Bomb squads need a remotely driven tracked robot for buses, trains and aircraft, where wide machines cannot pass.
It must reach a suspect object, show it to the operator, handle it and bring a tool to bear on it.

1. Volume: 60 a year. This is a premium product, and reliability comes before price.
2. It must drive along aisles 500 mm wide. Without the arm, it may be 1.1 m long.
3. Mass: 69 kg at most, with the tool of item 10 and its mounting.
4. It drives at 7 km/h on level ground and climbs 40° stairs without going over backwards. Clearance under the hull: 55 mm.
5. The arm reaches 1.0 m ahead of the tracks and 1.45 m above the floor. It lifts 8 kg at full stretch on level ground, with the tool mounted.
6. The gripper opens 200 mm, presses with 100 N at its tips, and turns without limit.
7. If power fails, the arm must not sag and the robot must not roll. A stop control must be in reach of a person beside it.
8. Supply: 24 V nominal. One charge lasts 2 hours with cameras, radio and lamps on, driving half of the time and using the arm for a quarter.
9. Views: ahead, behind, into the gripper, along the tool, and an overview from at least 0.7 m up. Control is at 900 MHz and video at 2.4 GHz, or both by tether.
10. The squads' tool weighs 3 kg. Its flat underside has an M6 thread. Tubes of 25 and 24 mm lie 13 and 43 mm above the underside, and can be clamped 180 to 270 mm ahead of the thread. Two M4 threads in its top, 70 mm above the underside, lie 66 and 76 mm behind the M6 one.
11. It works in rain, puddles and dust.
12. We machine, cut, bend, weld and assemble. Suppliers offer castings, forgings, extrusions, mouldings in plastic and rubber, gears, printed parts, coatings and electronics.

**Design reasoning**

**What the aisle leaves for a hull**

I take 440 mm over the tracks, which leaves 30 mm a side in a 500 mm aisle. Two 76 mm tracks leave 288 mm between them. The welded tub is 244 mm wide outside and 225 mm inside. Powered flippers are the usual answer to stairs, but even 40 mm wide ones outside the tracks would make 520 mm. So each side has one plain track on three wheels, and a passive bar trails behind.

The axles are 280.7 mm apart. The tracks are 804 mm long, and the lowered bar brings the chassis to 981 mm.

**Two track motors in 225 mm**

At 74 kg, a 40° stair asks 74 × 9.81 × sin 40° = 467 N. At the band's pitch radius of 0.109 m that is 25 N m a side, or about 30 with friction. Each 400 W planetary gearmotor is rated at 17 N m and peaks at 45, so a flight is a short overload. At 195 rpm the band runs at 2.2 m/s, or 8 km/h.

The motors are 140 mm long. End to end on the rear axle they would need 280 mm. They lie across the hull one behind the other instead, and drive the rear axles by 06B chains on equal 15-tooth sprockets. At peak, a chain pulls 45 / 0.0229 = 1,965 N. Slotted motor feet slide on pads welded inside the tub, so no slot opens the belly.

The band is rubber on an endless aramid carcass. Lugs mesh with the grooved rear tyre, and steel guides keep the band on the wheels. The front axle slides 7 mm forward to tension the band and 13 mm back to release it.

**Not going over backwards**

I estimate the centre of mass 9 mm ahead of the middle axle and 254 mm up. Over the rear axle the robot balances at atan(290 / 254) = 49°, which leaves little for a jerk on a 40° stair. With 180 mm risers the nosings lie 180 / sin 40° = 280 mm apart, but the weight acts only 290 − 254 × tan 40° = 77 mm ahead of that axle, so the robot can tip back over its last nosing. The controller must keep the arm folded at the first riser, for grip, and hold it out ahead before the rear wheels leave the floor; this rule isn't in the model yet. Full stretch moves the weight only about 160 mm of the 203 that it lacks. At a halt the bar cannot bear the rest, as its damper yields, but the band's curve at the rear wheels, of 121.5 mm radius, then settles on the next nosing. It sinks 121.5 − √(121.5² − 43²) = 8 mm, or 18 between two cleats, so the robot leans back by 4° at most. The bar puts rollers 554 mm behind the middle axle. Its gas damper pushes with only 50 N, so the tracks keep most of their grip, but it resists fast rearing with about 1,200 N. The bar yields through 60°.

This has a price. I estimate that a 180 mm first riser needs a friction of 0.78 with the bar and 0.73 without it, both with the arm folded; at full stretch it would be over 1.1. From about 21° of pitch the bar's heel also touches the floor at a stair's foot, so it has seven acetal rollers.

**An arm 50 mm thick that holds 200 N m**

The links are 410 and 485 mm, and the closed claw reaches 438 mm past the wrist. Full reach is 1,333 mm from the shoulder, which stands 311 mm high on the turret's axis.

The load's centre is then 1.283 m out: 8 × 9.81 × 1.283 = 101 N m. Arm, cradle and tool add about 97, so the shoulder needs about 200 N m.

A 146 mm gearmotor across the joint would stand 48 mm out of each side of the arm. I lay the motors along the arm and turn each joint by a worm and a 34-tooth wheel. At 31% efficiency, 21.5 × 34 × 0.31 gives 227 N m, and I rate the joint at 220.

| Axis | Needs, N m | Rated, N m |
|---|---|---|
| Turret, on a 15° side slope | 52 | 58 |
| Shoulder | 200 | 220 |
| Elbow | 106 | 220 |
| Wrist | 35 | 79 |
| Roll, 8 kg held 100 mm off the axis | 8 | 10 |
| Pan and tilt, a 0.4 kg camera | under 1 | 1 |

At 220 N m the wheel's teeth carry 220 / 0.0341 = 6.5 kN. I estimate 0.96 GPa on the flanks, too much for bronze, so worm and wheel are case-hardened steel.

At the shoulder's peak of 330 N m the turret's crossed roller bearing sees about 2 × 330 / 0.085 = 7.8 kN, against 29.5 kN static. If the elbow pushes at its own 330 N m peak with the claw bent across, the forearm's 30 × 40 × 3 tube can carry all of it: 97 MPa, where even 6063-T6 yields only at about 170.

**Wires through joints that turn**

Outside loops would snag on seats. A slip ring in the turret's hub carries two harnesses. In the shoulder and elbow, flat cables pass through hollow shafts and lie wound like clock springs in closed cups. They allow 215° and 355°, for joints that turn 180° and 270°. Round cables run outside along the forearm, and the claw's cable crosses the wrist over an outrigger. A second slip ring lets the claw turn endlessly.

**A claw that keeps its grip**

An M8 screw draws a bronze nut that works both fingers through links. With 1,900 N on the nut, the fingers press with 160 N at the middle of their pads and 120 N at their ends. The thread's lead angle is 3.2°, under the friction angle of about 6° for greased bronze on steel, so it holds without power.

If 8 kg rests on the middle of one finger's pad, its link pushes the nut sideways with up to about 510 N, at full opening. The nut therefore has shoes that run in grooves in the palm plates, and the screw stays free of bending.

**Two hours from a drawer**

I reckon a mean load of 150 W: 43 for electronics and lamps, 82 for driving and 25 for the arm. Two 12 V, 8 Ah lead blocks hold 192 Wh, which is 1.3 hours even if all of it were usable. Two lithium-ion packs of 25.2 V and 10 Ah hold 504 Wh. At 90% use they last 3.0 hours.

They sit in a front drawer with a self-aligning plug, and their straps pass 3 mm under the turret's gear case. Two over-centre latches squeeze the drawer's gasket from 3 to 2 mm.

**Making sixty a year**

Most pieces are milled, turned or laser-cut aluminium, which needs no tooling. The tub is welded 5052, and the deck is screwed on. Plates that carry the joints' hexagons are 7075.

Moulds pay only where pieces repeat. There are 360 rims a year in glass-filled nylon, with 1.5° of draft on the outside, each way from a middle parting line. Tyres and bands are pressed rubber. The cable cups have 1 mm walls and come from nylon powder.

Motors, bearings, seals, chains, slip rings, latches, cameras and radios are bought.

**Assembly and service**

The tub gets its rear axles, motors and power units first. The deck is built up on the bench with turret drive, board and radios, then screwed down. Its last plugs are joined through a hatch, which later gives access to the fuses. The arm is set on dowels and screwed down from above, so it lifts off whole. Mast, drawer, wheels and bands follow. A band comes off sideways once its guides are unscrewed and the front axle is slid back.

**Check against the brief**

1. Volume: suited to the processes chosen, which are all on item 12's list. Reliability: not shown; the lives of worm gears, flat cables and bands have to be worked out and tested before release. Price: not costed.
2. Width: met, 440 mm with the turret straight. Length: met, 981 mm.
3. Mass: missed. I estimate about 74 kg, 7% over. At least 5 kg must come off, plus whatever the changes in items 5 and 7 add; what hull plates and steel guides can spare has to be worked out.
4. Speed: met by calculation, 8 km/h. Clearance: met, 63 mm under the drawer's front. Stairs: missed with the arm folded, as the robot can tip back, so past the first riser the controller must hold it out ahead. Torque suffices for short climbs; grip on the first riser is to be tested with the arm folded, and rearing with the arm ahead.
5. Reach: met, 1,153 mm ahead of the tracks and 1,644 mm up. Lift: missed. By calculation the joints hold 8 kg at full stretch, but the shoulder uses 200 of its 220 N m even before the roll's brake is added, so its load must be worked out again and tested; and the robot would tip. The controller keeps the load within 950 mm of the turret's axis ahead and 870 mm abeam. At full stretch I estimate that it could work with 5.6 kg ahead and 4.3 kg abeam, but nothing weighs the load, so any closed grip counts as 8 kg and stays within those radii. Both must be set anew for the lighter hull, which tips sooner. For 8 kg ahead, the front axle and the tub's front must move forward within the 119 mm that item 2 leaves; how far depends on the lighter hull. Abeam the aisle sets the width: would the buyer accept less there?
6. Gripper: met by calculation, with about 245 mm at the tips, 120 N at the finger ends and endless roll.
7. Power failure: missed at the roll, to be tested elsewhere. Tracks, shoulder, elbow and wrist have spring brakes, and worm and screw hold turret and grip. On a 40° stair each track's brake must hold 25 N m, or 25 / 20 = 1.3 N m at the motor, which its maker has still to confirm. The roll has only its 411 to 1 gearbox, and may sag, so its motor must have a spring brake too, in a longer claw housing. How much longer, and what that adds to the arm's load, has to be worked out. Stop control: met, with two mushroom switches in series. The lowered arm can be turned over the one on the deck, so the other stands on the rear plate, below the arm's sweep and 98 mm above the floor. The changes in items 3 and 5 and the roll's brake are not in the model below yet. They, the life tests in item 1 and the tests on stairs in item 4 hold up its release.
8. Supply: met, 25.2 V. Run time: 3.0 hours calculated, to be tested.
9. Views and radio: met, with five cameras; video by tether is to be tested. The mast camera's axis is 815 mm up, or 715 mm with the pole lowered.
10. Tool: met. A cradle takes the M6 thread and clamps both tubes, and the sight camera's bracket uses the M4 threads.
11. Weather: lip seals, gaskets and a breather are fitted; to be tested.

Two limits remain. The robot tips sideways at about 41°. With the upper arm laid back, the elbow's full travel would hit the mast, so the controller must set its limits by the shoulder's angle, which the model's fixed range doesn't show yet.

design.py (build123d, millimetres) builds the pieces and their assembly, and ends with product, the parts list, where each made piece names the folder of its shop programs. Its other words: bodies: what moves as one, the first standing still; joins: how the copies of a body hold; joints: a tree, each at 0 in the pose drawn; stops: copies that meet at the end of a range; loops: pins that close a linkage; couples: gears, screws, belts and cables; rolls: how it runs on the floor; cables: drawn only; order: each copy with the way it comes from, and how far; show: about six seconds of the product at work; along: threaded on before the wire is fixed; bends: pressed aside as the other moves; yearly: how many are made in a year; spec: the ratings, loads, sizes and flows of such a product; drives: what moves each axis; tools: tool points with their payload. Part 1 of 7:

FILE: design.py
"""Narrow tracked bomb disposal robot: two chain-driven tracks on six wheels, a turret arm with wrist and claw, and a camera mast."""
import math
from collections import defaultdict
from contextlib import contextmanager
from dataclasses import dataclass

from build123d import *


PX, NX, PY, NY, PZ, NZ = (1, 0, 0), (-1, 0, 0), (0, 1, 0), (0, -1, 0), (0, 0, 1), (0, 0, -1)
ORIGIN, HERE, SIDES, CUT = (0, 0, 0), Location(), (1, -1), Mode.SUBTRACT

# Stock plate and sheet
PLATE_12, PLATE_9, PLATE_8, PLATE_6, PLATE_5 = 12.7, 9.53, 7.94, 6.35, 4.76
SHEET_3, SHEET_2, SHEET_1, FILM = 3.04, 2.28, 0.91, 0.5

# Fits and threads
SLIP, PRESS, LEAD_IN = 0.04, 0.03, 0.5  # on the shaft's diameter; chamfer at seats and shaft ends
TIGHT, EASY = 0.02, 0.03  # a reamed hole under or over its dowel
BEARING_FIT, HOUSING_FIT = 0.01, 0.02  # k5 on a bearing's shaft; N7 where its outer ring is pressed in
PITCH = {2.5: 0.45, 3: 0.5, 4: 0.7, 5: 0.8, 6: 1, 8: 1.25, 12: 1.75}  # ISO 261 coarse
CLEARANCE = {2.5: 2.9, 3: 3.4, 4: 4.5, 5: 5.5, 6: 6.6, 8: 9, 12: 13}  # ISO 273
CAP_HEAD = {2.5: 4.5, 3: 5.5, 4: 7, 5: 8.5, 6: 10, 8: 13}  # ISO 4762
BUTTON_HEAD = {3: 5.7, 4: 7.6, 5: 9.5, 6: 10.5, 8: 14}  # ISO 7380
HEX_HEAD = {6: 10, 8: 13, 12: 18}  # ISO 4017
WASHER = (6.4, 12, 1.6)  # ISO 7089 M6


@dataclass
class Screws:
    """Screws of one size. Their heads lie toward `way`, `sink` below the points."""
    size: str
    way: tuple
    points: list
    sink: float = 0

    def __post_init__(self):
        self.kind, thread = self.size.split(" M")
        self.d, self.length = map(float, thread.split("x"))
        self.seats = [Vector(p) - Vector(self.way) * self.sink for p in self.points]

    def clear(self):
        """Clearance holes, with their counterbores or countersinks."""
        drill(CLEARANCE[self.d], self.length, self.way, *self.seats)
        if self.sink:
            drill(CAP_HEAD[self.d] + 1, self.sink, self.way, *self.points)
        if self.kind == "ISO10642":
            with Locations(*[facing(p, -Vector(self.way)) for p in self.seats]):
                Cone(1.12 * self.d + 0.02, 0.5 * self.d, 0.62 * self.d + 0.02, align=ON_BASE, mode=CUT)

    def tap(self):
        """Tapped holes, four pitches deeper than the screws reach."""
        drill(self.d, self.length + 4 * PITCH[self.d], self.way, *self.seats)


ON_BASE = (Align.CENTER, Align.CENTER, Align.MIN)


def facing(point, way, x=None):
    """The place at a point whose z axis runs along `way`."""
    return Plane(origin=point, x_dir=x, z_dir=way).location


def polar(r, angle, centre=(0, 0)):
    return centre[0] + r * math.cos(math.radians(angle)), centre[1] + r * math.sin(math.radians(angle))


def circle_of(count, d, start=0, centre=(0, 0)):
    return [polar(d / 2, start + 360 * k / count, centre) for k in range(count)]


def spot(place, *point):
    """Where a point of a frame lies."""
    return (place * Pos(*point)).position


# Running gear. The front is -y; an axle's own z runs outward from the side plate.
WIDTH, TRACK_W, BAND = 440, 76, 6.5
TRACK_X = (WIDTH - TRACK_W) / 2
CLEATS, CLEAT_H, CLEAT_ROOT, CLEAT_TOP = 30, 10, 36, 22
GUIDE_W, GUIDE_H, GUIDE_SCREW_X, FIRST_GUIDE = 22, 52, 23, 48.5  # the last: degrees above the front axle
GUIDE_NUT_D, GUIDE_NUT_L = 7.1, 6  # the screw seats on the nut and squeezes the band by a tenth
WHEEL_R, RIM_D, TYRE_W, WEB, SPOKES, WHEEL_BOLT_D = 105, 172, 33, 3.6, 5, 92
GUIDE_SINK, CARCASS_W, CARCASS_T = SHEET_3 + 0.2, 70, 0.8  # the guides lie flush in the band, against its carcass
RIBS, RIB_H, LUG_W, LUG_H, LUG_ROOT, LUG_TOP = 6 * CLEATS, 1.2, 12, 6, 15, 9  # inside the band
DRIVE_GROOVES, TYRE_GAP = 17, LUG_W + 5  # the lugs mesh with the rear tyre, and pass between the twin tyres of the other wheels
TYRE_R = WHEEL_R + 0.2  # the band, at 300 N, squeezes the solid tyres
DRAFT = math.tan(math.radians(1.5))
CHAIN_PITCH, ROLLER_D, SPROCKET_TEETH, SPROCKET_T, SPROCKET_L, CHAIN_SLACK = 9.525, 6.35, 15, 5.3, 16, 0.3  # ISO 606 06B-1
AXLE_PITCH, AXLE_Z = round(29.5 * CHAIN_PITCH - CHAIN_SLACK, 1), WHEEL_R + BAND + CLEAT_H
AXLES = {"front": (-AXLE_PITCH, AXLE_Z), "middle": (0, AXLE_Z), "rear": (AXLE_PITCH, AXLE_Z)}
TUB_X, BELLY, DECK_Z, DECK_X, FRONT, REAR = 122, 65, 207, 136, -320, 350
INSIDE_X, FLOOR_Z, TUB_TOP, INSIDE_REAR = TUB_X - PLATE_9, BELLY + PLATE_5, DECK_Z - PLATE_9, REAR - PLATE_9
GASKET, GASKET_FREE = 2, 3  # closed-cell EPDM, squeezed by a third
DRAWER_BACK = FRONT + PLATE_6
TUB_FRONT = DRAWER_BACK + GASKET
WHEEL_Z = TRACK_X - TUB_X
B6004, B16006, B6903, B6902, B6805, B6801 = (20, 42, 12), (30, 55, 9), (17, 30, 7), (15, 28, 7), (25, 37, 7), (12, 21, 5)  # ISO 15: bore, outside, width
AXLE_SEAL, TURRET_SEAL, WRIST_SEAL, ROLL_SEAL = (28, 42, 7), (80, 92, 6), (17, 25, 4), (30, 37, 4)  # lip seals: shaft, bore, width
AXLE_D, COLLAR_D, SPIGOT_D, FLANGE_HALF, HUB_D = 20, AXLE_SEAL[0], 50, 30, 32
COLLAR_NOSE, COLLAR_LEAD = COLLAR_D - 2.5, 2.7  # a 25 degree cone leads the lip onto its land, DIN 3760
INNER_BEARING_Z, OUTER_BEARING_Z, HOUSING_END, HUB_Z, HUB_END = -9, 23, 45, 46, 86
CAP_D, CAP_T = 30, 3
CHAIN_R = CHAIN_PITCH / 2 / math.sin(math.pi / SPROCKET_TEETH)
CHAIN_Z = -34
AXLE_START = CHAIN_Z - SPROCKET_T / 2
AXLE_KEY_FLOOR, AXLE_KEY_TOP = 6.5, 12.8  # DIN 6885 6 x 6
AXLE_KEY_L, AXLE_KEY_Z, SHORT_KEY_L, SHORT_KEY_Z = 28, 66, 14, AXLE_START + SPROCKET_L / 2
# The front and middle wheels idle on stub axles in slides; a slide's own x runs rearward. A screw draws the front one forward, and four bolts clamp it.
TAKE_UP, BACK_OFF = 7, 13  # 14 more girth for tolerance and wear, 26 less to pass the lugs over the tyres
SLIDE_XS, SLIDE_HALF, SLIDE_T, SLIDE_BOSS_HALF, SLIDE_TOP = (-14, 56), 36, 9, 21, 25.4
IDLER_HUB_Z, IDLER_BEARING_Z, PILOT_BEARING_Z, PILOT_SHOULDER = 32, 42, 78, 18
LUG_FRONT, TENSION_Y, TENSION_Z = TUB_FRONT + AXLE_PITCH, 14.5, 19.5
MOTOR_X, TRACTION_D, TRACTION_L = 66, 80, 140
MOTOR_SPAN = {1: 10.5 * CHAIN_PITCH, -1: 19.5 * CHAIN_PITCH}  # from the rear axle, left and right
MOTOR_HALF, MOTOR_FOOT_T, MOTOR_FOOT_L, MOTOR_SLIDE = 40, 8, 42, 5  # the motors slide on welded pads to tension their chains
MOTOR_SOLE = FLOOR_Z + PLATE_12 - AXLE_Z
WEDGE_Y, WEDGE_W, WEDGE_SOLE = round(AXLE_PITCH / 2), 38, 42
WEDGE_H, WEDGE_SHELF, WEDGE_BACK = GUIDE_H + 6, 5, (36, 7)  # with the band pressed against the sole, the guides pass 6 under the bracket
HOUSING_SCREWS = Screws("ISO4762 M5x14", PZ, [(*p, 6) for p in circle_of(4, 63, 45)])
WHEEL_BOLTS = Screws("ISO4017 M6x12", PZ, [(*p, WHEEL_Z + WEB / 2) for p in circle_of(SPOKES, WHEEL_BOLT_D, 36)])
WHEEL_SCREW = Screws("ISO7380 M8x16", PZ, [(0, 0, HUB_END + CAP_T)])
FRONT_WHEEL_BOLT = Screws("ISO4017 M8x16", PZ, WHEEL_SCREW.points)
SLIDE_BOLTS = Screws("ISO4017 M6x20", PZ, [(x, s * 29, SLIDE_T + WASHER[2]) for x in (8, 42) for s in SIDES])
TENSION_LUG_SCREWS = Screws("ISO4762 M5x35", PZ, [(LUG_FRONT + PLATE_9 / 2, s * 24, SLIDE_TOP) for s in SIDES])
TENSION_SCREWS = {s: Screws("ISO4762 M6x40", NX, [(LUG_FRONT, s * TENSION_Y, TENSION_Z)]) for s in SIDES}  # in the upper hole on both sides
SPROCKET_SCREW = Screws("ISO7380 M8x16", NZ, [(0, 0, AXLE_START - CAP_T)])
MOTOR_SPROCKET_Z = TUB_X + CHAIN_Z - MOTOR_X
MOTOR_SHAFT_SCREW = Screws("ISO7380 M8x16", PZ, [(0, 0, MOTOR_SPROCKET_Z + SPROCKET_T / 2 + CAP_T)])
TRACTION_SCREWS = Screws("ISO4762 M5x16", PZ, [(*p, PLATE_12) for p in circle_of(4, 66, 45)], 5.5)
MOTOR_FOOT_SCREWS = Screws("ISO4762 M6x20", PX, [(MOTOR_SOLE + MOTOR_FOOT_T + WASHER[2], s * y, MOTOR_FOOT_L - 7) for y in (13, 30) for s in SIDES])
WEDGE_SCREWS = Screws("ISO7380 M5x20", PX, [(WEDGE_SHELF, s * 18, WHEEL_Z) for s in SIDES])
WEDGE_BRACKET_SCREWS = Screws("ISO7380 M6x16", PZ, [(15, s * 18, WEDGE_BACK[1]) for s in SIDES])

# Hull fittings
RAIL, RAIL_X, RAIL_START, RAIL_END, RAIL_SLOT, RAIL_CORE = 25.4, 117.5, -280, 332, 6.5, 9  # one-inch T-slot profile
TURRET_Y, MAST_X, MAST_Y, REST_Y = -222, 76, 322, 130
FRONT_CAMERA_Z, FRONT_CAMERA_D, HANDLE_Z, HANDLE_X, LOOP_X = 164, 40, (117, 136), 82, 58
FRONT_LOOPS = [(s * (LOOP_X - 2), FRONT - 21, HANDLE_Z[1]) for s in SIDES]
LATCH_X, LATCH_Z, LATCH_HALF, LATCH_T, LATCH_PIVOT, LATCH_TOP, CATCH_X = 102, 168, 22, 2, 11, 18, -28
BAIL_PIVOT, BAIL_END, BAIL_WIRE, BAIL_BOW, BAIL_PRELOAD = (-15, 0, 8.9), 33.5, 2.5, 6, 0.25  # 400 N, 2.1 past centre: the lever lifts at 13 N
LATCH_BUTT = 0.2  # the bail first lifts the latch's base so far, against its keeper
RAMP_H, RAMP_ANGLE = 4.2, 25  # coming down the keeper's lip, the bail draws the drawer in by 2, twice the gasket's squeeze
BATTERY, BATTERY_Y = (95, 151, 65), (-214, -56)  # 24 V pack on its side
BATTERY_LEAD_Y, BATTERY_LEAD_ZS = 54, (126.5, 133)  # each pack's minus and plus leave its left face, behind the strap
TRAY_X, TRAY_Z, TRAY_END, PLUG_Z, DRAWER_TRAVEL = 75, FLOOR_Z + 0.9, 34, 90, 370
TRAY_TOP, STRAP_W, STRAP_FOOT = TRAY_Z + SHEET_3, 40, 56
TRAY_RIB_X, TRAY_EAR_Z = 62, 178  # ribs and ears hold the drawer's front square against its gasket
TRAY_NOTCH_XS, TRAY_NOTCH_Z = (-40, 40), 100  # between the ears
PAD_GAP, PAD_FREE = 2.2, 3.2  # foam inside each strap takes up the battery's tolerance
EAR = 3  # fixing ears of bought electrical units
BOARD_X, BOARD_Y, BOARD_SIZE, PILLAR_L, STANDOFF = 44, -15, (110, 160), 30, 8
BOARD_TRAY_Z = TUB_TOP - PILLAR_L - SHEET_3
BOARD_HOLES = [(x * (BOARD_SIZE[0] / 2 - 5), y * (BOARD_SIZE[1] / 2 - 5)) for x in SIDES for y in SIDES]
BOARD_PLUGS = {"supply": (PY, -26), "12 V": (PY, -12), "traction": (PY, 2), "radio": (PY, 22), "left harness": (NY, -15), "right harness": (NY, 20),
               "turret": (NX, 28), "turret reader": (NX, 5), "video": (NX, 50)}  # right-angle sockets: the edge that each looks out of, and where along it
BOARD_PEGS = {"supply": (7.2, -4.2, 4.2), "12 V": (5.2, 0), "radio": (5.2, -3.85, 3.85), "left harness": (7.2, -14.7, 14.7), "right harness": (5.2, -8.35, 8.35),
              "turret": (7.2, 0)}  # Mini-Fit 5569 and Micro-Fit 43045: from the edge, and from the socket's middle
PILLARS = [(x * 40, y * 88) for x in SIDES for y in SIDES]
BOX_XS, BOX_YS, BOX_TOP = (-57, 44), (215, 345), 236
GLANDS = [(-38, 267), (-10, 268), (18, 262), (18, 292), (-30, 292)]
DECK_PORT = (-5, 280)  # leads pass from the radio box into the tub
LID_Y, LID_HALF, LID_LAND, LID_SEAL = 136, (103, 70), 11, 7  # the deck's hatch, from its edge: screws, gasket, opening
LID_TOP = DECK_Z + SHEET_3
SHELF_YS, SHELF_Z, SHELF_H, SHELF_BEND = (112, 182), 163, 22, 2.4  # fuses and deck plug lie under the hatch
SHELF_TOP = SHELF_Z + SHEET_2
FUSE_XS, FUSE_YS, DECK_PLUG_XS, DECK_PLUG_YS, DECK_PLUG_Z, DECK_PLUG_H = (-72, -8), (114, 136), (-72, -32), (150, 176), SHELF_TOP + 18, 15
DECK_PLUG_PINS = [(sum(DECK_PLUG_XS) / 2 + s * 6, sum(DECK_PLUG_YS) / 2, DECK_PLUG_Z) for s in SIDES]
REST_TOP, BUFFER_H = 262, 16
MAST_REST, MAST_REST_TOP = (MAST_X, MAST_Y - 105), 252  # behind the turret
BAND_ZS, REAR_HANDLE, REAR_HANDLE_X, EYE_X = (116, 150), (401, 247), 68, 95
EYE_BLOCK_T, EYE_BLOCK_ZS, BOSS_XS, BOSS_AT, BOSS_D = 16, (152, 197), (-119, -85), (349, 219), 32
REAR_EYES = [(s * EYE_X, y, z) for s in SIDES for y, z in ((REAR + PLATE_12, sum(BAND_ZS) / 2), (REAR + EYE_BLOCK_T, 174))]
SOCKETS = [(s * 40, REAR, 174) for s in SIDES]  # tether and charger
COAX_SOCKETS = [(x, BOX_YS[1], 219) for x in (16, -4)]  # video and sound out
BREATHER_AT = (-57, INSIDE_REAR, 186)  # evens the sealed tub's pressure
BAR_PIVOT, BAR_AXLE, BAR_X, ROLLER_X, ROLLER, ROLLER_DISH = (364, 91), (554, 25), 16, 52, (50, 20), 2
ROLLER_AXLE_END = ROLLER_X + ROLLER[1] - ROLLER_DISH + 0.3
STRUT_L, STRUT_STROKE, STRUT_ANGLE, STRUT_FOOT = 228, 90, 137, (534, 28)
STRUT_TOP = polar(STRUT_L, STRUT_ANGLE, STRUT_FOOT)
SKID_ROW = [(366 + 19 * k, 36 - 1.5 * k) for k in range(7)]
SKID_PINS, SKID_PIN_D, SKID_ROLLER_D, SKID_EDGE = SKID_ROW + [(395, 64), (361, 54)], 11, 18.4, 7  # the row's rollers stand 2 proud of the plates' edges
DRAWER_GUIDE_SCREWS = Screws("ISO10642 M4x12", PZ, [(0, y, 8) for y in (-140, 0, 140)])
DRAWER_GUIDES = [Pos(s * (TRAY_X + 6), -145, FLOOR_Z) * Rot(0, 0, 90 - s * 90) for s in SIDES]
DECK_SCREWS = Screws("ISO10642 M4x20", PZ, [(s * (TUB_X - PLATE_9 / 2), y, DECK_Z) for s in SIDES for y in range(-300, 301, 120)])
RAIL_SCREWS = Screws("ISO4762 M5x25", PZ, [(0, y, RAIL) for y in (-260, 10, 270)], (RAIL - RAIL_CORE) / 2)
RAILS = [Pos(s * RAIL_X, 0, DECK_Z) for s in SIDES]
RAIL_CAP_SCREW = Screws("ISO7380 M6x16", NY, [(0, RAIL_START - SHEET_3, RAIL / 2)])
KEEPER_SCREWS = Screws("ISO7380 M4x10", PZ, [(s * 13, FRONT + 8, DECK_Z + LATCH_T) for s in SIDES])
FRONT_HANDLE_SCREWS = Screws("ISO7380 M6x16", NY, [(s * (HANDLE_X - 7), FRONT - 10, sum(HANDLE_Z) / 2) for s in SIDES])
FRONT_CAMERA_SCREWS = Screws("ISO7380 M4x12", NY, [(x, FRONT, z) for x, z in circle_of(4, 56, 45, (0, FRONT_CAMERA_Z))])
TRAY_SCREWS = Screws("ISO7380 M4x8", PY, [(s * 52, DRAWER_BACK + SHEET_3, sum(HANDLE_Z) / 2) for s in SIDES])
STRAP_SCREWS = Screws("ISO7380 M3x4", PZ, [(s * STRAP_FOOT, 0, SHEET_1) for s in SIDES])
PLUG_SCREWS = Screws("ISO7380 M4x8", NY, [(s * 22, TRAY_END - SHEET_3, PLUG_Z) for s in SIDES])
BATTERY_SOCKET_SCREWS = Screws("ISO7380 M4x8", PZ, [(s * 36, 50, FLOOR_Z + EAR) for s in SIDES])
CONTROLLER_SCREWS = Screws("ISO7380 M4x8", PZ, [(s * 52, 308, FLOOR_Z + EAR) for s in SIDES])
CONTACTOR_SCREWS = Screws("ISO7380 M4x8", PZ, [(x, 254, FLOOR_Z + EAR) for x in (-56, -6)])
CONVERTER_SCREWS = Screws("ISO7380 M4x8", PZ, [(x, 254, FLOOR_Z + EAR) for x in (6, 56)])
CHOPPER_SCREWS = Screws("ISO7380 M4x8", PZ, [(70, y, FLOOR_Z + EAR) for y in (241, 327)])
FUSE_BLOCK_SCREWS = Screws("ISO7380 M4x6", PZ, [(x, sum(FUSE_YS) / 2, SHELF_TOP + EAR) for x in (FUSE_XS[0] - 6, FUSE_XS[1] + 6)])
DECK_SOCKET_SCREWS = Screws("ISO7380 M4x6", PZ, [(x, sum(DECK_PLUG_YS) / 2, SHELF_TOP + EAR) for x in (DECK_PLUG_XS[0] - 6, DECK_PLUG_XS[1] + 6)])
DECK_PLUG_SCREWS = Screws("ISO4762 M4x25", PZ, [(x, sum(DECK_PLUG_YS) / 2, DECK_PLUG_Z + DECK_PLUG_H) for x in (DECK_PLUG_XS[0] + 5, DECK_PLUG_XS[1] - 5)])
SHELF_SCREWS = {s: Screws("ISO7380 M4x10", (-s, 0, 0), [(s * (INSIDE_X - SHEET_2), y, SHELF_Z + 14) for y in (SHELF_YS[0] + 14, SHELF_YS[1] - 14)]) for s in SIDES}
LID_SCREWS = Screws("ISO7380 M4x8", PZ, [(u * x, LID_Y + v * y, LID_TOP) for u in SIDES for v in SIDES for x, y in ((23, LID_HALF[1] - 5), (69, LID_HALF[1] - 5), (LID_HALF[0] - 5, 28))])
TILT_SENSOR_SCREWS = Screws("ISO7380 M4x8", PZ, [(x, 323, FLOOR_Z + EAR) for x in (-63, -103)])
RADIO_SCREWS = Screws("ISO7380 M4x8", PZ, [(x, 240, DECK_Z + EAR) for x in (-40, 27)])
VIDEO_SCREWS = Screws("ISO7380 M4x8", PZ, [(x, 320, DECK_Z + EAR) for x in (-40, 27)])
BOX_SCREWS = Screws("ISO4762 M4x30", PZ, [(x, y, BOX_TOP) for x in (BOX_XS[0] + 6, BOX_XS[1] - 6) for y in (BOX_YS[0] + 6, BOX_YS[1] - 6)], 5)
AUDIO_SCREWS = Screws("ISO7380 M4x8", NZ, [(x, 325, BOX_TOP - 4) for x in (-25, 15)])
REST_SCREW = Screws("ISO7380 M6x16", NZ, [(0, REST_Y, DECK_Z)])
MAST_REST_SCREW = Screws("ISO4762 M6x20", NZ, [(*MAST_REST, TUB_TOP)])
SWITCH_AT, SWITCH_H, SWITCH_STUD = (66, 25, DECK_Z), 53, 9  # its head stands free, 17 over the tracks and 10 under the stowed arm
REAR_SWITCH_AT = (-62, REAR, 98)  # in reach when the lowered arm is turned over the deck's switch
MAIN_SWITCH_AT, MAIN_SWITCH_L = (-81, 300, DECK_Z), 34  # below the tracks' top
BAND_SCREWS = Screws("ISO7380 M5x20", PY, [(x, REAR + PLATE_12, z) for x, z in ((0, 125), (0, 141), (-60, 133), (60, 133))])
EYE_BLOCK_SCREWS = Screws("ISO4762 M5x20", NY, [(0, INSIDE_REAR, z) for z in (158, 191)])
HANDLE_PLATE_SCREWS = Screws("ISO7380 M6x20", PX, [(PLATE_9 / 2, REAR + EYE_BLOCK_T / 2, z) for z in (165, 184)])
BOSS_SCREWS = Screws("ISO10642 M4x16", NZ, [(x, REAR - 6, TUB_TOP) for x in (BOSS_XS[0] + 6, BOSS_XS[1] - 6)])
BOSS_BLANK = Screws("ISO7380 M8x12", NX, [(BOSS_XS[0], *BOSS_AT)])
HANDLE_BAR_SCREWS = [Screws("ISO7380 M8x20", (s, 0, 0), [(s * (REAR_HANDLE_X + PLATE_9), *REAR_HANDLE)]) for s in SIDES]
BAR_LUG_SCREWS = Screws("ISO4762 M5x16", NY, [(s * 9, INSIDE_REAR, 104) for s in SIDES])
STRUT_LUG_SCREWS = Screws("ISO4762 M5x20", NY, [(s * 11, INSIDE_REAR, 172) for s in SIDES])
ROLLER_SCREWS = [Screws("ISO7380 M8x16", (s, 0, 0), [(s * ROLLER_AXLE_END, *BAR_AXLE)]) for s in SIDES]
LATCH_SCREWS = Screws("ISO7380 M4x8", PZ, [(x, s * 17, LATCH_T) for x in (-26, 3) for s in SIDES])

# Arm. In each link's frame x runs along the link and z along its joints, toward the robot's right.
SHOULDER_Z, UPPER_L, FORE_L, CLAW_OFFSET, ROLL_Y = 311, 410, 485, 46, -10
TURRET_POSE, SHOULDER_POSE, ELBOW_POSE, WRIST_POSE, FINGER_POSE, TOOL_POSE = -2.5, 29, 42.5, -32.5, 6.5, 10
DISC_D, DISC_Z, DISC_TOP = 190, DECK_Z + 1, 222
SLEW_BORE, SLEW_OD, SLEW_RACE, SLEW_TOP = 55, 120, 85, TUB_TOP + 2  # bolted crossed roller bearing 55 x 120 x 15
SLEW_Z = SLEW_TOP - 15
TURRET_WORM_Z, HUB_FLANGE, TURRET_BORE, CASE_FLOOR, CASE_LEDGE, CASE_R, CASE_SIDE = 166, 6, 22, 145, 8, 64, 72
HARNESS_D, BUSH_L, CASE_EXITS = 6.5, 10, [(CASE_R - 2, s * 6.5, -14.2) for s in SIDES]
READER_EXIT, CASE_CORNER = (-17, -12), 5.7
CAPSULE_Z, CAPSULE_FLANGE, CAPSULE_KEY, CAPSULE_POST = SLEW_Z + 4, 2.5, (12, 17.8), 12  # the turret's slip ring: its foot is keyed in the gear case
TAP_YS = (-58, -30)
JOINT_R, ARM_HALF, JOINT_GAP, CHEEK_HALF, FORK_HALF = 40, 25, 0.5, 75, 52
CHEEK_IN, CHEEK_FOOT = ARM_HALF + JOINT_GAP, DISC_TOP - SHOULDER_Z
CHEEK_OUT, FORK_OUT = CHEEK_IN + PLATE_12, FORK_HALF - SHEET_2
SHAFT_END, SHAFT_HEX, SHAFT_BORE, SHAFT_PORT, PORT_Z, HARNESS_Z, HARNESS_HOLE = 38, 25, 19, 6.5, 11.3, 11.7, 9
# On each side of the shoulder's and the elbow's wheel, a flat cable 5 wide lies as a clock spring in a closed cup. It half fills the cup, and so allows 1.06 turns over its thickness.
CUP_R, CUP_WALL, CUP_ZS, CUP_TAIL, CUP_HALF, SPOUT = 26.7, 1, (8.4, 9.2, 14.4), (40, 48), 8.5, 5  # inside radius; underside, floor and rim
CUP_PEGS = [(sum(CUP_TAIL) / 2, s * 5.5) for s in SIDES]
SHOULDER_FLAT, ELBOW_FLAT, SPIRAL_R = 1.6, 1, 20.3  # 215 and 355 degrees; where the spirals start, which sets their lengths
SHOULDER_CLOCK, ELBOW_CLOCK = -90, 15  # the keyseats, in cheek and fork; the cables' ports lie opposite
HEEL, WAIST, WORM_TILT, BAY = (-33, 63, 9), 48, 8, (-29, 24)
LAMP_Y, HOOD_HALF, HOOD_FOOT, HOOD_TOP = -24, 24, DISC_TOP - 8, DISC_TOP + 8  # the arm's heel passes over the hood
GROOVE_END, GROOVE_W = 56, 12  # the harnesses' way across the disc, with a drain at each end
HOOD_RING, HOOD_RING_SEAT, FOOT_L, FOOT_H = (25, 2), 1.55, 25.4, 14  # the O-ring is squeezed by 22 per cent
TUBE = Pos(150, 16) * Rot(0, 0, -8)  # the forearm's tube, in the forearm
TUBE_L, TUBE_H, TUBE_W, TUBE_WALL, TOOL_PIVOT, TOOL_OFFSET = 285, 30, 40, 3, 55, 77
TENON_Y, TENON_Z = TUBE_H / 2 - TUBE_WALL - 0.15, TUBE_W / 2 - TUBE_WALL - 0.15
WRIST_R, WRIST_HALF, WRIST_TOP, WRIST_REAR, WRIST_HEX, OUTRIGGER_Z = 41, 19, 54, 317, 14, 36
WRIST_FRONT = FORE_L + WRIST_R
WRIST_BOSS_D, WRIST_BOSS_Z = 32, 22
WRIST_NOSE_D, WRIST_NOSE_L = 16.3, 0.9  # leads the seal's lip onto the shaft


@dataclass
class WormSet:
    """A worm stage about its wheel's centre: the worm lies at +y, the motor at +x"""
    module: float
    worm_d: float
    face: float  # of the wheel
    bore: float
    key: tuple  # DIN 6885: width, height, depth in the shaft
    journal: float
    thrust: tuple  # balls, outside diameter
    needle: tuple  # bearing number, outside diameter, length
    shoulder: float  # from the worm's middle
    block: tuple  # half height, half width, half width of the neck
    motor: tuple  # diameter, length, pilot, hexagon shaft, screw circle
    screw: tuple  # size, depth of the counterbore
    bearing: tuple  # of the joint
    bearing_z: float
    ring: tuple  # the encoder's: inside and outside diameter
    teeth: int = 34

    def __post_init__(self):
        self.helix = math.degrees(math.asin(self.module / self.worm_d))
        self.lead = math.pi * self.module / math.cos(math.radians(self.helix))
        self.pitch_r = self.lead * self.teeth / (2 * math.pi)
        self.centre = self.pitch_r + self.worm_d / 2
        self.rim_r, self.throat_r, self.hob_r = round(self.pitch_r + 1.33 * self.module, 1), self.worm_d / 2 - self.module, self.worm_d / 2 + self.module / 4
        self.throat_half, self.room_r, self.boss_r = 2.8 * self.module, self.rim_r + 0.7, self.bearing[1] / 2 + 3
        self.block_start, self.needle_start = self.shoulder + THRUST_W - 2, self.shoulder + THRUST_W
        self.block_end = self.needle_start + self.needle[2]
        self.motor_face = self.block_end + 8
        self.axis = facing((0, self.centre, 0), PX, NY)  # the worm's own frame
        self.reader = (0, 6 - self.room_r, self.face / 2 + 1)
        self.screws = Screws(self.screw[0], NZ, [(*p, self.block_start) for p in circle_of(4, self.motor[4], 45)], self.screw[1])

    def shift(self, z):
        """The profile shift in mm that the hob leaves, so far from the wheel's middle plane. Beyond the throat, the teeth run straight out and let grease in."""
        return self.hob_r - math.sqrt(self.hob_r ** 2 - min(abs(z), self.throat_half) ** 2)


THRUST_W, THRUST_BALL, READER_H, RING_T, BACKLASH, POCKET_R = 9, 4.762, 6, 1, 0.2, 3.3
LARGE = WormSet(2, 24, 16, 34, (10, 8, 5), 15, (12, 28), ("HK1512", 21, 12), 20, (17, 18, 15.5), (42, 146, 26, 8, 35), ("ISO4762 M4x30", 0), B16006, 15, (54, 64))
SMALL = WormSet(1.5, 18, 12, 20, (6, 6, 3.5), 10, (10, 24), ("HK1010", 14, 10), 16, (13.5, 16, 12.5), (32, 105, 18, 6, 26), ("ISO4762 M3x20", 5.2), B6903, 10, (38, 47))
SHOULDER_SET, ELBOW_SET = Rot(0, 0, -WORM_TILT), Pos(UPPER_L, 0) * Rot(0, 180, 0) * Rot(0, 0, -WORM_TILT)
WRIST_SET, TURRET_SET = Pos(FORE_L, 0) * Rot(0, 180, 0), Pos(0, TURRET_Y, TURRET_WORM_Z) * Rot(0, 0, 90)
CASE_SCREWS_AT = [(-12, 70), (12, 70), (56, -44), (-56, -44)]
BLOCK_SOCKETS, SOCKET_D, SOCKET_DEPTH = [(-LARGE.block[0], s * 6, LARGE.block_start + 6) for s in SIDES], 5.1, 3  # in a bearing block's outer face
BLOCK_SCREWS = Screws("ISO4762 M5x14", PY, [(s * z, LARGE.centre - x - SOCKET_DEPTH + 14, y) for s in SIDES for x, y, z in BLOCK_SOCKETS])  # their tips pin and clamp the turret's blocks
GEAR_CASE_SCREWS = Screws("ISO4762 M6x50", NZ, [spot(TURRET_SET, x, y, CASE_FLOOR - TURRET_WORM_Z) for x, y in CASE_SCREWS_AT], 10)
SLEW_SCREWS = Screws("ISO4762 M5x16", NZ, [(*p, SLEW_Z) for p in circle_of(8, 105, 22.5, (0, TURRET_Y))], 5.4)
TURRET_HUB_SCREWS = Screws("ISO10642 M5x45", PZ, [(*p, DISC_TOP) for p in circle_of(8, 65, 22.5)])
CAPSULE_SCREWS = Screws("ISO7380 M3x8", PZ, [(*p, CAPSULE_Z + CAPSULE_FLANGE) for p in circle_of(3, 35)])
CHEEK_SCREWS = {s: Screws("ISO4762 M6x25", PY, [(x * 21, CHEEK_FOOT + FOOT_H, s * (CHEEK_OUT + z)) for x in SIDES for z in (7, 19)]) for s in SIDES}  # under the covers
CHEEK_DOWELS = [(x * (CHEEK_IN + PLATE_12 / 2), y * 30, DISC_TOP) for x in SIDES for y in SIDES]
HOOD_SCREWS = Screws("ISO10642 M4x25", PZ, [(0, s * 19, HOOD_TOP) for s in SIDES])
DISC_BLANK = Screws("ISO4017 M8x12", PZ, [(0, -52, DISC_TOP)])  # blanks the thread for a jacking screw
CHEEK_COVER_AT = [(x * (JOINT_R - 5), y) for x in SIDES for y in (2, -64)]
CHEEK_COVER_SCREWS = Screws("ISO4762 M3x35", PZ, [(*p, CHEEK_HALF) for p in CHEEK_COVER_AT], 8)
ARM_EDGE_SCREWS = [(30 + 60 * k, 4.5 - JOINT_R) for k in range(7)] + [(UPPER_L / 2, WAIST - 4)]
ARM_SCREWS = Screws("ISO4762 M4x25", PZ, [(*p, ARM_HALF) for p in ARM_EDGE_SCREWS + [(-33, 27), (UPPER_L + 33, 27)]], 8)
ARM_DOWELS, ARM_BUFFER = [(44, -32, 0), (UPPER_L - 44, -32, 0)], (56, -JOINT_R, -8)
HATCH_XS, HATCH_YS = (88, 237), (-3, 40)
HATCH_SCREWS = Screws("ISO7380 M3x6", PZ, [(x, y, ARM_HALF + SHEET_2) for x in (HATCH_XS[0] + 7, HATCH_XS[1] - 7) for y in (HATCH_YS[0] + 6, HATCH_YS[1] - 6)])
ROOT_SCREWS = {s: Screws("ISO4762 M6x25", (0, 0, s), [(x, y, s * FORK_OUT) for x in (104, 124) for y in (13, 43)], 11) for s in SIDES}
ROOT_DOWELS, FORK_END, FORK_EXIT = [(114, 9), (114, 47)], 137, 28
FORK_EXIT_Z, FORK_PLUG_XS, FORK_PLUG_YS = SHAFT_END + 5.2, (30, 58), (14, 32)
FORK_COVER_SCREWS = {s: Screws("ISO7380 M3x8", (0, 0, s), [(*p, s * FORK_HALF) for p in ((-25, 25), (-25, -25), (45, -18), (45, 41), (132, 36))]) for s in SIDES}
TUBE_SCREWS = {s: Screws("ISO7380 M6x12", (0, 0, s), [spot(TUBE, t, 0, s * TUBE_W / 2) for t in (14, 32, 248, 274)]) for s in SIDES}
WRIST_SCREWS = Screws("ISO4762 M4x25", PZ, [(*p, WRIST_HALF) for p in ((509, -24), (451, 9), (452, -22), (WRIST_REAR + 6, 20), (WRIST_REAR + 6, 48))], 5)
WRIST_FRONT_SCREWS = Screws("ISO7380 M3x25", NZ, [(WRIST_FRONT - 3.7, WRIST_TOP - 3.7, -WRIST_HALF), (WRIST_FRONT - 5, 1, -WRIST_HALF)])
WRIST_DOWELS = [(466, -31, 0), (519, 15, 0)]
RING_SCREWS = [Screws("ISO7380 M3x6", PX, [(WRIST_FRONT + SHEET_1, 8, s * 8) for s in SIDES]), Screws("ISO7380 M3x6", NY, [(FORE_L - 8, -WRIST_R - SHEET_1, s * 8) for s in SIDES])]

# Claw housing and claw, from the wrist's axis
HOUSING_HALF, HOUSING_YS, WALL_X, NOSE_X, NOSE_END, HEX_FLOOR = 23, (-38, 47), 131, 140, 176, 11
HOUSING_OPEN = SHEET_2 - HOUSING_HALF
ROLL_TEETH, PINION_TEETH, GEAR_W, ROLL_MOTOR_L = 38, 28, 8, 90  # module 1
ROLL_MOTOR_Y, FRONT_BEARING_X = ROLL_Y + (ROLL_TEETH + PINION_TEETH) / 2, NOSE_END - ROLL_SEAL[2] - 2.5 - B6805[2]
PINION_X, PINION_W, PINION_BEARING_X = NOSE_X + 0.3, GEAR_W + 0.7, NOSE_X + GEAR_W + 2
GRIP_MOTOR_X, GRIP_MOTOR, SLIP_RING_X, HEAD_END, PALM_GAP = 175.5, (22, 75, 0, 4, 17), 106, 190, 11
CROSS_BAR, CLAW_ENTRY, CAMERA_EXIT = (162, -26), (75, -13), (24, 8)
STUD_DEPTH = 7  # the cross bar's stud in the nose; its hole ends short of the bearing's bore
PIVOT, CRANK, LINK_L, NUT_PIN_Y, BRIDGE_XS = (238, 70), polar(20, -58), 67, 11.5, (227, 236)
THREAD_END, GRIP_THRUST = 220, (6, 19, 4)  # a collar and a needle thrust bearing lie between thread and bridge
NUT_L, SHOE_L, SHOE_PLAY, SHOE_LEAD_IN = 10, 20, 0.1, 0.8
SHOE_WAY_W, SHOE_WAY_DEPTH, SHOE_WAY_END = 12, 3, 223  # the nut's shoes run in grooves inside the palm plates
TIP_XS, TIP_HALF, PAD_T, FINGER_OPEN, LINK_Z = (100, 200), 15, 4, 34.5, PLATE_8 / 2 + 0.2
NOSE_SCREWS = Screws("ISO4762 M4x30", PX, [(NOSE_END, y, z) for y, z in ((41, 15), (41, -15), (-32, -15))], 14)
NOSE_DOWELS = [(NOSE_X, -32, 16), (NOSE_X, 43, 0)]
ROLL_MOTOR_SCREWS = Screws("ISO4762 M3x10", PX, [(NOSE_X, *p) for p in circle_of(4, SMALL.motor[4], 45, (ROLL_MOTOR_Y, 0))], 3.5)
CLAW_COVER_SCREWS = Screws("ISO7380 M3x8", NZ, [(*p, -HOUSING_HALF) for p in ((-26, 0), (3, 30), (45, -29), (118, -33.5), (135.5, ROLL_MOTOR_Y))])
CLAW_CAMERA_SCREWS = Screws("ISO7380 M3x8", NZ, [(105, y, -HOUSING_HALF - EAR) for y in (-4, 20)])
WRIST_SHAFT_SCREW = Screws("ISO7380 M6x16", NZ, [(0, 0, HEX_FLOOR - 2)])
SLIP_RING_SCREW = Screws("ISO7380 M3x8", PZ, [(SLIP_RING_X + 11, ROLL_Y, HOUSING_HALF)])
JUNCTION_HOLES = [(s * 15, 0) for s in SIDES]

JUNCTION_SCREWS = Screws("ISO7380 M3x8", PZ, [(CLAW_ENTRY[0] + x, CLAW_ENTRY[1], HOUSING_HALF) for x, _ in JUNCTION_HOLES])
OUTRIGGER_SCREWS = Screws("ISO7380 M6x16", PZ, [(*p, CLAW_OFFSET + OUTRIGGER_Z + PLATE_5) for p in ((0, 0), CROSS_BAR)])
GRIP_MOTOR_SCREWS = Screws("ISO4762 M2.5x16", PZ, [(s * GRIP_MOTOR[4] / 2, 0, HEAD_END) for s in SIDES], 3)
PALM_HOLES = [(183.5, 14.5), (183.5, -14.5), (sum(BRIDGE_XS) / 2, 0), PIVOT, (PIVOT[0], -PIVOT[1])]
PALM_SCREWS = {s: Screws("ISO7380 M4x10", (0, 0, s), [(*p, s * (PALM_GAP + PLATE_5)) for p in PALM_HOLES]) for s in SIDES}
LEAD_SCREW_END = Screws("ISO7380 M4x8", PZ, [(0, 0, BRIDGE_XS[1] + 1.1)])
TIP_SCREWS = Screws("ISO4762 M4x25", PZ, [(110, -44, TIP_HALF), (118, -57, TIP_HALF)])

# Tool cradle, from its pivot bolt
CRADLE_XS, CRADLE_Y, CRADLE_TOP, CRADLE_HALF, TOOL_SEAT, TOOL_TUBES = (-160, 286), 58, 103, 20, 98, (111, 141)
CRADLE_FLOOR, CLAMP_X, SADDLES = CRADLE_Y + PLATE_9, CRADLE_XS[1] - PLATE_12 / 2, (-43, 90)
LUG_ZS, TOOL_TOP, SIGHT, LASER_Y = (-31, -15), 168, (56, 228), 184
SADDLE_HOLES = [(s * 12, y) for y in (88, 73) for s in SIDES]
CRADLE_HOLES = [(x, CRADLE_Y + PLATE_9 / 2) for x in (-150, -70, 60, 230, 276)] + [(CLAMP_X, 90)] + [(x + u, y) for x, count in zip(SADDLES, (2, 4)) for u, y in SADDLE_HOLES[:count]]
CRADLE_SCREWS = {s: Screws("ISO7380 M4x12", (0, 0, s), [(*p, s * (CRADLE_HALF + SHEET_3)) for p in CRADLE_HOLES]) for s in SIDES}
BRACKET_SCREWS = Screws("ISO4762 M6x20", NY, [(x, CRADLE_Y - 12, z) for x in (-38, 38) for z in (-8, 10)])
PIVOT_BOLT = Screws("ISO4017 M12x70", PZ, [(0, 0, LUG_ZS[1] + 3)])
TOOL_CAP_SCREWS = Screws("ISO4762 M4x30", PY, [(CLAMP_X, 131, s * 16.5) for s in SIDES])
TOOL_SCREW = Screws("ISO4762 M6x50", NY, [(SADDLES[1], CRADLE_Y, 0)])
TOOL_BOX_SCREWS = Screws("ISO7380 M4x10", PZ, [(x, 82, -CRADLE_HALF) for x in (140, 190)])
SIDE_BOX_HOLES = [(-144, 84), (-124, 84)]
SIDE_BOX_SCREWS = Screws("ISO7380 M4x10", NZ, [(*p, CRADLE_HALF) for p in SIDE_BOX_HOLES])
SIGHT_SCREWS = Screws("ISO4762 M4x16", PY, [(x, TOOL_TOP + 8, 0) for x in (14, 24)])

# Mast, about its own axis
MAST_D, MAST_WALL, MAST_FOOT, MAST_TOP, FOLD_Z, FOLD = 30, 2, 228, 526, 240, 70
POLE_D, POLE_WALL, POLE_FOOT, POLE_TOP, LIFT_PIN_Z, LIFT = 25.4, 2, 400, 688, 420, (-100, 60)
BASE_X, BASE_YS, BASE_TOP, BASE_LIP, WINDOW_Z = 28, (-25, MAST_D / 2), 362, -21, 336
BACK_KNOBS, THUMB_Z = [(s * 21.6, MAST_D / 2 + PLATE_9, 318) for s in SIDES], 355
REAR_CAMERA, STUB_Z, STUB_Y, PIGTAIL_L, WHITE_AERIAL = (10, -58, 391), 482, -51, 89, (64, -5)
PAN_Z, PAN_XS, PAN_HALF, PAN_FLOOR, PAN_TOP, TILT_Z, TILT_LEAD_X = 702, (-46, 67), 20, 714, 740, 815, 50
YOKE_XS, YOKE_Z, YOKE_TOP, YOKE_WALL = (30, PAN_XS[1] - SHEET_2), PAN_TOP + PLATE_6, 834, 7
PAN_EXIT, PAN_BLEND, PAN_BLEND_END = (PAN_XS[0], 0, PAN_FLOOR + 12), 4, YOKE_XS[0] - 6
HEAD_XS, HEAD_YS, HEAD_HALF = (-52, 12), (-45, 36), 32
CLAMP_SCREW = Screws("ISO4762 M5x20", NX, [(-10, 26, PLATE_12 / 2)])
COLLAR_SCREW = Screws("ISO4762 M4x25", PZ, [(0, -21, 2 * PLATE_12)])
MAST_BASE_SCREWS = Screws("ISO4762 M6x20", NZ, [(MAST_X + s * 21.6, MAST_Y + y, TUB_TOP) for s in SIDES for y in (-16, 6)])
REAR_CAMERA_SCREWS = [Screws("ISO7380 M4x12", (s, 0, 0), [(REAR_CAMERA[0] + s * 32, REAR_CAMERA[1], PLATE_12 / 2)]) for s in SIDES]
WHITE_BRACKET_SCREWS = Screws("ISO7380 M4x12", PZ, [(22, y, BASE_TOP + PLATE_6) for y in (-19, 9)])
SPINDLE_SCREWS = Screws("ISO7380 M4x8", PY, [(0, POLE_D / 2, z) for z in (POLE_TOP - 10, POLE_TOP - 34)])
PAN_SCREWS = Screws("ISO7380 M3x12", PZ, [(PAN_XS[0] + 8, s * 13, YOKE_Z) for s in SIDES])
YOKE_SCREWS = Screws("ISO4762 M3x50", NZ, [(50, s * 16.3, PAN_Z) for s in SIDES])
PAN_MOTOR_SCREWS = Screws("ISO7380 M3x16", NZ, [(25, s * 9, PAN_Z) for s in SIDES])
PAN_SIDE_SCREWS = Screws("ISO7380 M3x3", PY, [(x, PAN_HALF, PAN_FLOOR + 5) for x in (-22, 7, 28)])  # they blank the threads for an accessory
TILT_MOTOR_SCREWS = Screws("ISO10642 M3x12", NX, [(YOKE_XS[0], s * 9, TILT_Z - 25) for s in SIDES])
YOKE_COVER_SCREWS = Screws("ISO7380 M3x8", PX, [(PAN_XS[1], s * 16.3, z) for s in SIDES for z in (762, 774)])
TRUNNION_SCREWS = Screws("ISO7380 M3x8", PZ, [(*p, 3) for p in circle_of(3, 22)])
TRUNNION_NECK, TRUNNION_GROOVE = 14, (12, 5, 9.5)  # root diameter, from, to: a slotted anvil plate enters the groove and keeps the press's force off the camera
PAN_RING_SCREW = Screws("ISO7380 M3x8", NZ, [(-20, 0, PAN_Z - 2)])
HEAD_SHAFT, HEAD_SHAFT_END = 14, 17  # hexagon, and the round nose with its tapped hole
SOCKET_MOUTH = 8  # a countersink leads the motor's hexagon in
PAN_SHAFT_SCREW = Screws("ISO4762 M3x10", NZ, [(0, 0, POLE_TOP - 42)], PAN_FLOOR - HEAD_SHAFT_END - 4 - (POLE_TOP - 42))  # keeps the head on its spindle
TILT_SHAFT_SCREW = Screws("ISO7380 M4x8", PY, [(0, 10.97, 13.5)])  # bears on the motor's shaft, and keeps the camera on
AERIAL, AERIAL_ARM_Z, AERIAL_SEAT, AERIAL_D, POST_X = (-172, 317), 304, 384, 26, -RAIL_X - RAIL / 2
POST_SCREW = Screws("ISO10642 M5x16", NX, [(POST_X - PLATE_9, AERIAL[1], DECK_Z + RAIL / 2)])  # flush, clear of the running track
POST_KNOB = (POST_X, AERIAL[1], AERIAL_ARM_Z + PLATE_12 / 2)
AERIAL_ARM_SCREW = Screws("ISO4762 M5x20", NX, [(POST_X - PLATE_9 - 11, AERIAL[1], AERIAL_ARM_Z - 6)])


# ---------------------------------------------------------------- Features that the pieces share

def rod(d, length, way, *points, mode=Mode.ADD):
    with Locations(*[facing(p, way) for p in points]):
        Cylinder(d / 2, length, align=ON_BASE, mode=mode)


def drill(d, depth, way, *points):
    """Holes into a face that looks along `way`."""
    rod(d, depth, -Vector(way), *points, mode=CUT)


def seat(d, depth, way, *points):
    """A bored seat with its lead-in."""
    drill(d, depth, way, *points)
    with Locations(*[facing(p, -Vector(way)) for p in points]):
        Cone(d / 2 + LEAD_IN, d / 2, LEAD_IN, align=ON_BASE, mode=CUT)


def block(xs, ys, zs, r=0, along="z", at=HERE, mode=Mode.ADD):
    """A block between limits, with the edges along one axis rounded."""
    plane, us, vs, ws = {"z": (Plane.XY, xs, ys, zs), "x": (Plane.YZ, ys, zs, xs), "y": (Plane.ZX, zs, xs, ys)}[along]
    with BuildSketch(Plane(at * plane.offset(min(ws)).location)) as section:
        with Locations((sum(us) / 2, sum(vs) / 2)):
            Rectangle(abs(us[1] - us[0]), abs(vs[1] - vs[0]))
        if r:
            fillet(section.vertices(), r)
    extrude(section.sketch, abs(ws[1] - ws[0]), mode=mode)


def pocket(xs, ys, zs, r=0, along="z", at=HERE):
    block(xs, ys, zs, r, along, at, CUT)


def hexagon(flats, zs, at=HERE, mode=Mode.ADD):
    with BuildSketch(Plane(at * Pos(0, 0, zs[0]))) as section:
        RegularPolygon(flats / 2, 6, major_radius=False)
    extrude(section.sketch, zs[1] - zs[0], mode=mode)


def turned(*steps, at=HERE, mode=Mode.ADD):
    """A solid of revolution through (diameter, z) corners."""
    with BuildSketch(Plane(at * Plane.XZ.location)) as section:
        with BuildLine():
            Polyline(*[(d / 2, z) for d, z in steps], close=True)
        make_face()
    revolve(section.sketch, Axis(at), mode=mode)


def sleeve(bore, outside, length, edge=0.3):
    """A ring that stands on z = 0, with its outer edges broken."""
    with BuildPart() as ring:
        turned((bore, 0), (outside - 2 * edge, 0), (outside, edge), (outside, length - edge), (outside - 2 * edge, length), (bore, length))
    return ring.part


def belt_line(circles):
    """The taut line round circles (x, y, r), anticlockwise; r is negative in a hollow, and left out at a sharp corner."""
    circles = [(*c, 0)[:3] for c in circles]
    runs, edges = [], []
    for (x0, y0, r0), (x1, y1, r1) in zip(circles, circles[1:] + circles[:1]):
        slope = math.atan2(y1 - y0, x1 - x0) + math.asin((r0 - r1) / math.hypot(x1 - x0, y1 - y0))
        out = Vector(math.sin(slope), -math.cos(slope))
        runs.append((Vector(x0, y0) + out * r0, Vector(x1, y1) + out * r1))
    for (start, end), (onward, _) in zip(runs, runs[1:] + runs[:1]):
        edges.append(Edge.make_line(start, end))
        if (onward - end).length > 1e-6:
            edges.append(Edge.make_tangent_arc(end, end - start, onward))
    return Wire(edges)


def wrap(*circles, mode=Mode.ADD):
    """Sketches the face inside a taut line round circles."""
    add(Face(belt_line(circles)), mode=mode)


def outline(*corners, mode=Mode.ADD):
    """Sketches a polygon, anticlockwise, through corners (x, y) or (x, y, fillet radius)."""
    circles = []
    for before, corner, after in zip(corners[-1:] + corners[:-1], corners, corners[1:] + corners[:1]):
        here, r = Vector(corner[:2]), (*corner, 0)[2]
        a, b = (Vector(before[:2]) - here).normalized(), (Vector(after[:2]) - here).normalized()
        centre = here + (a + b) * (r / abs(a.cross(b).Z)) if r else here
        circles.append((centre.X, centre.Y, math.copysign(r, b.cross(a).Z)))
    wrap(*circles, mode=mode)


def keyseat(width, length, floor, z):
    """DIN 6885 keyseat on the +x side of a shaft along z."""
    with BuildSketch(Plane.YZ.offset(floor)) as slot:
        with Locations((0, z)):
            SlotOverall(length, width, rotation=90)
    extrude(slot.sketch, width, mode=CUT)


def key(width, height, length, form="A"):
    """DIN 6885 key: form A has round ends, form B square ones."""
    with BuildPart() as bar:
        with BuildSketch(Plane.YZ):
            if form == "A":
                SlotOverall(length, width, rotation=90)
            else:
                Rectangle(width, length)
        extrude(amount=height)
    return bar.part


def gear_face(module, teeth, backlash, helix=0):
    """Section of a 20 degree involute gear with a tooth on +x."""
    stretch = 1 / math.cos(math.radians(helix))
    pitch_r, pressure = module * stretch * teeth / 2, math.atan(math.tan(math.radians(20)) * stretch)
    base, root, tip = pitch_r * math.cos(pressure), pitch_r - 1.25 * module, pitch_r + module

    def flank(r, middle, side):
        roll = math.acos(min(base / r, 1))
        half = math.pi / 2 / teeth - backlash / 2 / pitch_r + math.tan(pressure) - pressure - math.tan(roll) + roll
        return Vector(polar(r, middle + side * math.degrees(half)))

    edges, step = [], 360 / teeth
    for middle in (k * step for k in range(teeth)):
        edges += [Edge.make_line(flank(root, middle, -1), flank(base, middle, -1)),
                  Edge.make_three_point_arc(*[flank(r, middle, -1) for r in (base, pitch_r, tip)]),
                  Edge.make_line(flank(tip, middle, -1), flank(tip, middle, 1)),
                  Edge.make_three_point_arc(*[flank(r, middle, 1) for r in (tip, pitch_r, base)]),
                  Edge.make_line(flank(base, middle, 1), flank(root, middle, 1)),
                  Edge.make_line(flank(root, middle, 1), flank(root, middle + step, -1))]
    return Face(Wire(edges))


def bearing_ring(size, inner):
    bore, outside, width = size
    race = round(bore + 0.32 * (outside - bore), 1)
    return sleeve(bore, race, width, 0.1) if inner else sleeve(race + 0.1, outside, width)


def screw(size):
    """A standard screw: its head bears on z = 0 and its shank points down."""
    s = Screws(size, PZ, [])
    d, shank = s.d, [(0, -s.length), (0.8 * s.d, -s.length), (s.d, 0.1 * s.d - s.length)]
    with BuildPart() as part:
        if s.kind == "ISO4762":
            turned(*shank, (d, 0), (CAP_HEAD[d], 0), (CAP_HEAD[d], 0.9 * d), (CAP_HEAD[d] - 0.2 * d, d), (0, d))
            hexagon(0.8 * d, (0.45 * d, d), mode=CUT)
        elif s.kind == "ISO7380":
            turned(*shank, (d, 0), (BUTTON_HEAD[d], 0), (BUTTON_HEAD[d], 0.08 * d), (0.8 * BUTTON_HEAD[d], 0.35 * d), (0.8 * d, 0.55 * d), (0, 0.55 * d))
            hexagon(0.62 * d, (0.2 * d, d), mode=CUT)
        elif s.kind == "ISO10642":
            turned(*shank, (d, -0.62 * d), (2.24 * d, 0), (0, 0))
            hexagon(0.62 * d, (-0.45 * d, 0), mode=CUT)
        else:
            turned(*shank, (d, 0), (0, 0))
            hexagon(HEX_HEAD[d], (0, 0.65 * d))
    return part.part


def camera_face(d, lamps, at):
    """Bezel, lens and ring of infrared lamps on a camera's front."""
    turned((d, 0), (d, 2), (d - 1, 3), (d - 6, 3), (d - 6, 0), at=at)
    turned((0, 0), (0.42 * d, 0), (0.42 * d, 2.5), (0.3 * d, 2.5), (0.2 * d, 1), (0, 1.6), at=at)
    rod(0.13 * d, 2, Plane(at).z_dir, *[spot(at, *p) for p in circle_of(lamps, 0.64 * d)])


def screw_heads(d, way, *points):
    """The heads of a bought unit's own screws."""
    for p in points:
        turned((0, -1), (d, -1), (d, 0.1 * d), (0.5 * d, 0.3 * d), (0, 0.3 * d), at=facing(p, way))
        hexagon(0.35 * d, (0.1 * d, d), facing(p, way), CUT)


def lamp_strip(width, depth, height, lamps):
    """A sealed strip of lamps that stands on its back, z = 0."""
    with BuildPart() as strip:
        block((-width / 2, width / 2), (-height / 2, height / 2), (0, depth), 3)
        for k in range(lamps):
            y = (k - (lamps - 1) / 2) * (height - 10) / (lamps - 1)
            turned((0, 0), (6, 0), (5, 1.5), (2.5, 2.5), (0, 2.7), at=Pos(0, y, depth))
    return strip.part


def potted_module(xs, ys, z, height, screws):
    """A sealed electrical unit on a base 3 thick, with two fixing ears."""
    with BuildPart() as module:
        block(xs, ys, (z, z + height), 3)
        with BuildSketch(Plane.XY.offset(z)):
            wrap(*[(x, y, 5) for x, y, _ in screws.points])
        extrude(amount=EAR)
        screws.clear()
    return module.part


# ---------------------------------------------------------------- Running gear

def track_stations(count=CLEATS // 2):
    """Evenly spaced places on the band's inner face, z outward and x across, from the first guide on. Without a count, the guides."""
    depth = GUIDE_SINK + CARCASS_T / 2
    line = belt_line([(y, z, WHEEL_R + depth) for y, z in AXLES.values()])
    start = line.param_at_point(polar(WHEEL_R + depth, 180 - FIRST_GUIDE, AXLES["front"]))
    stations = []
    for k in range(count):
        along = (start + k / count) % 1
        p, t = line.position_at(along), line.tangent_at(along)
        stations.append(facing((0, p.X, p.Y), (0, t.Y, -t.X), PX) * Pos(0, 0, -depth))
    return stations


def lug_stations():
    """Two drive lugs stand between one guide and the next."""
    return [at for k, at in enumerate(track_stations(3 * CLEATS // 2)) if k % 3]
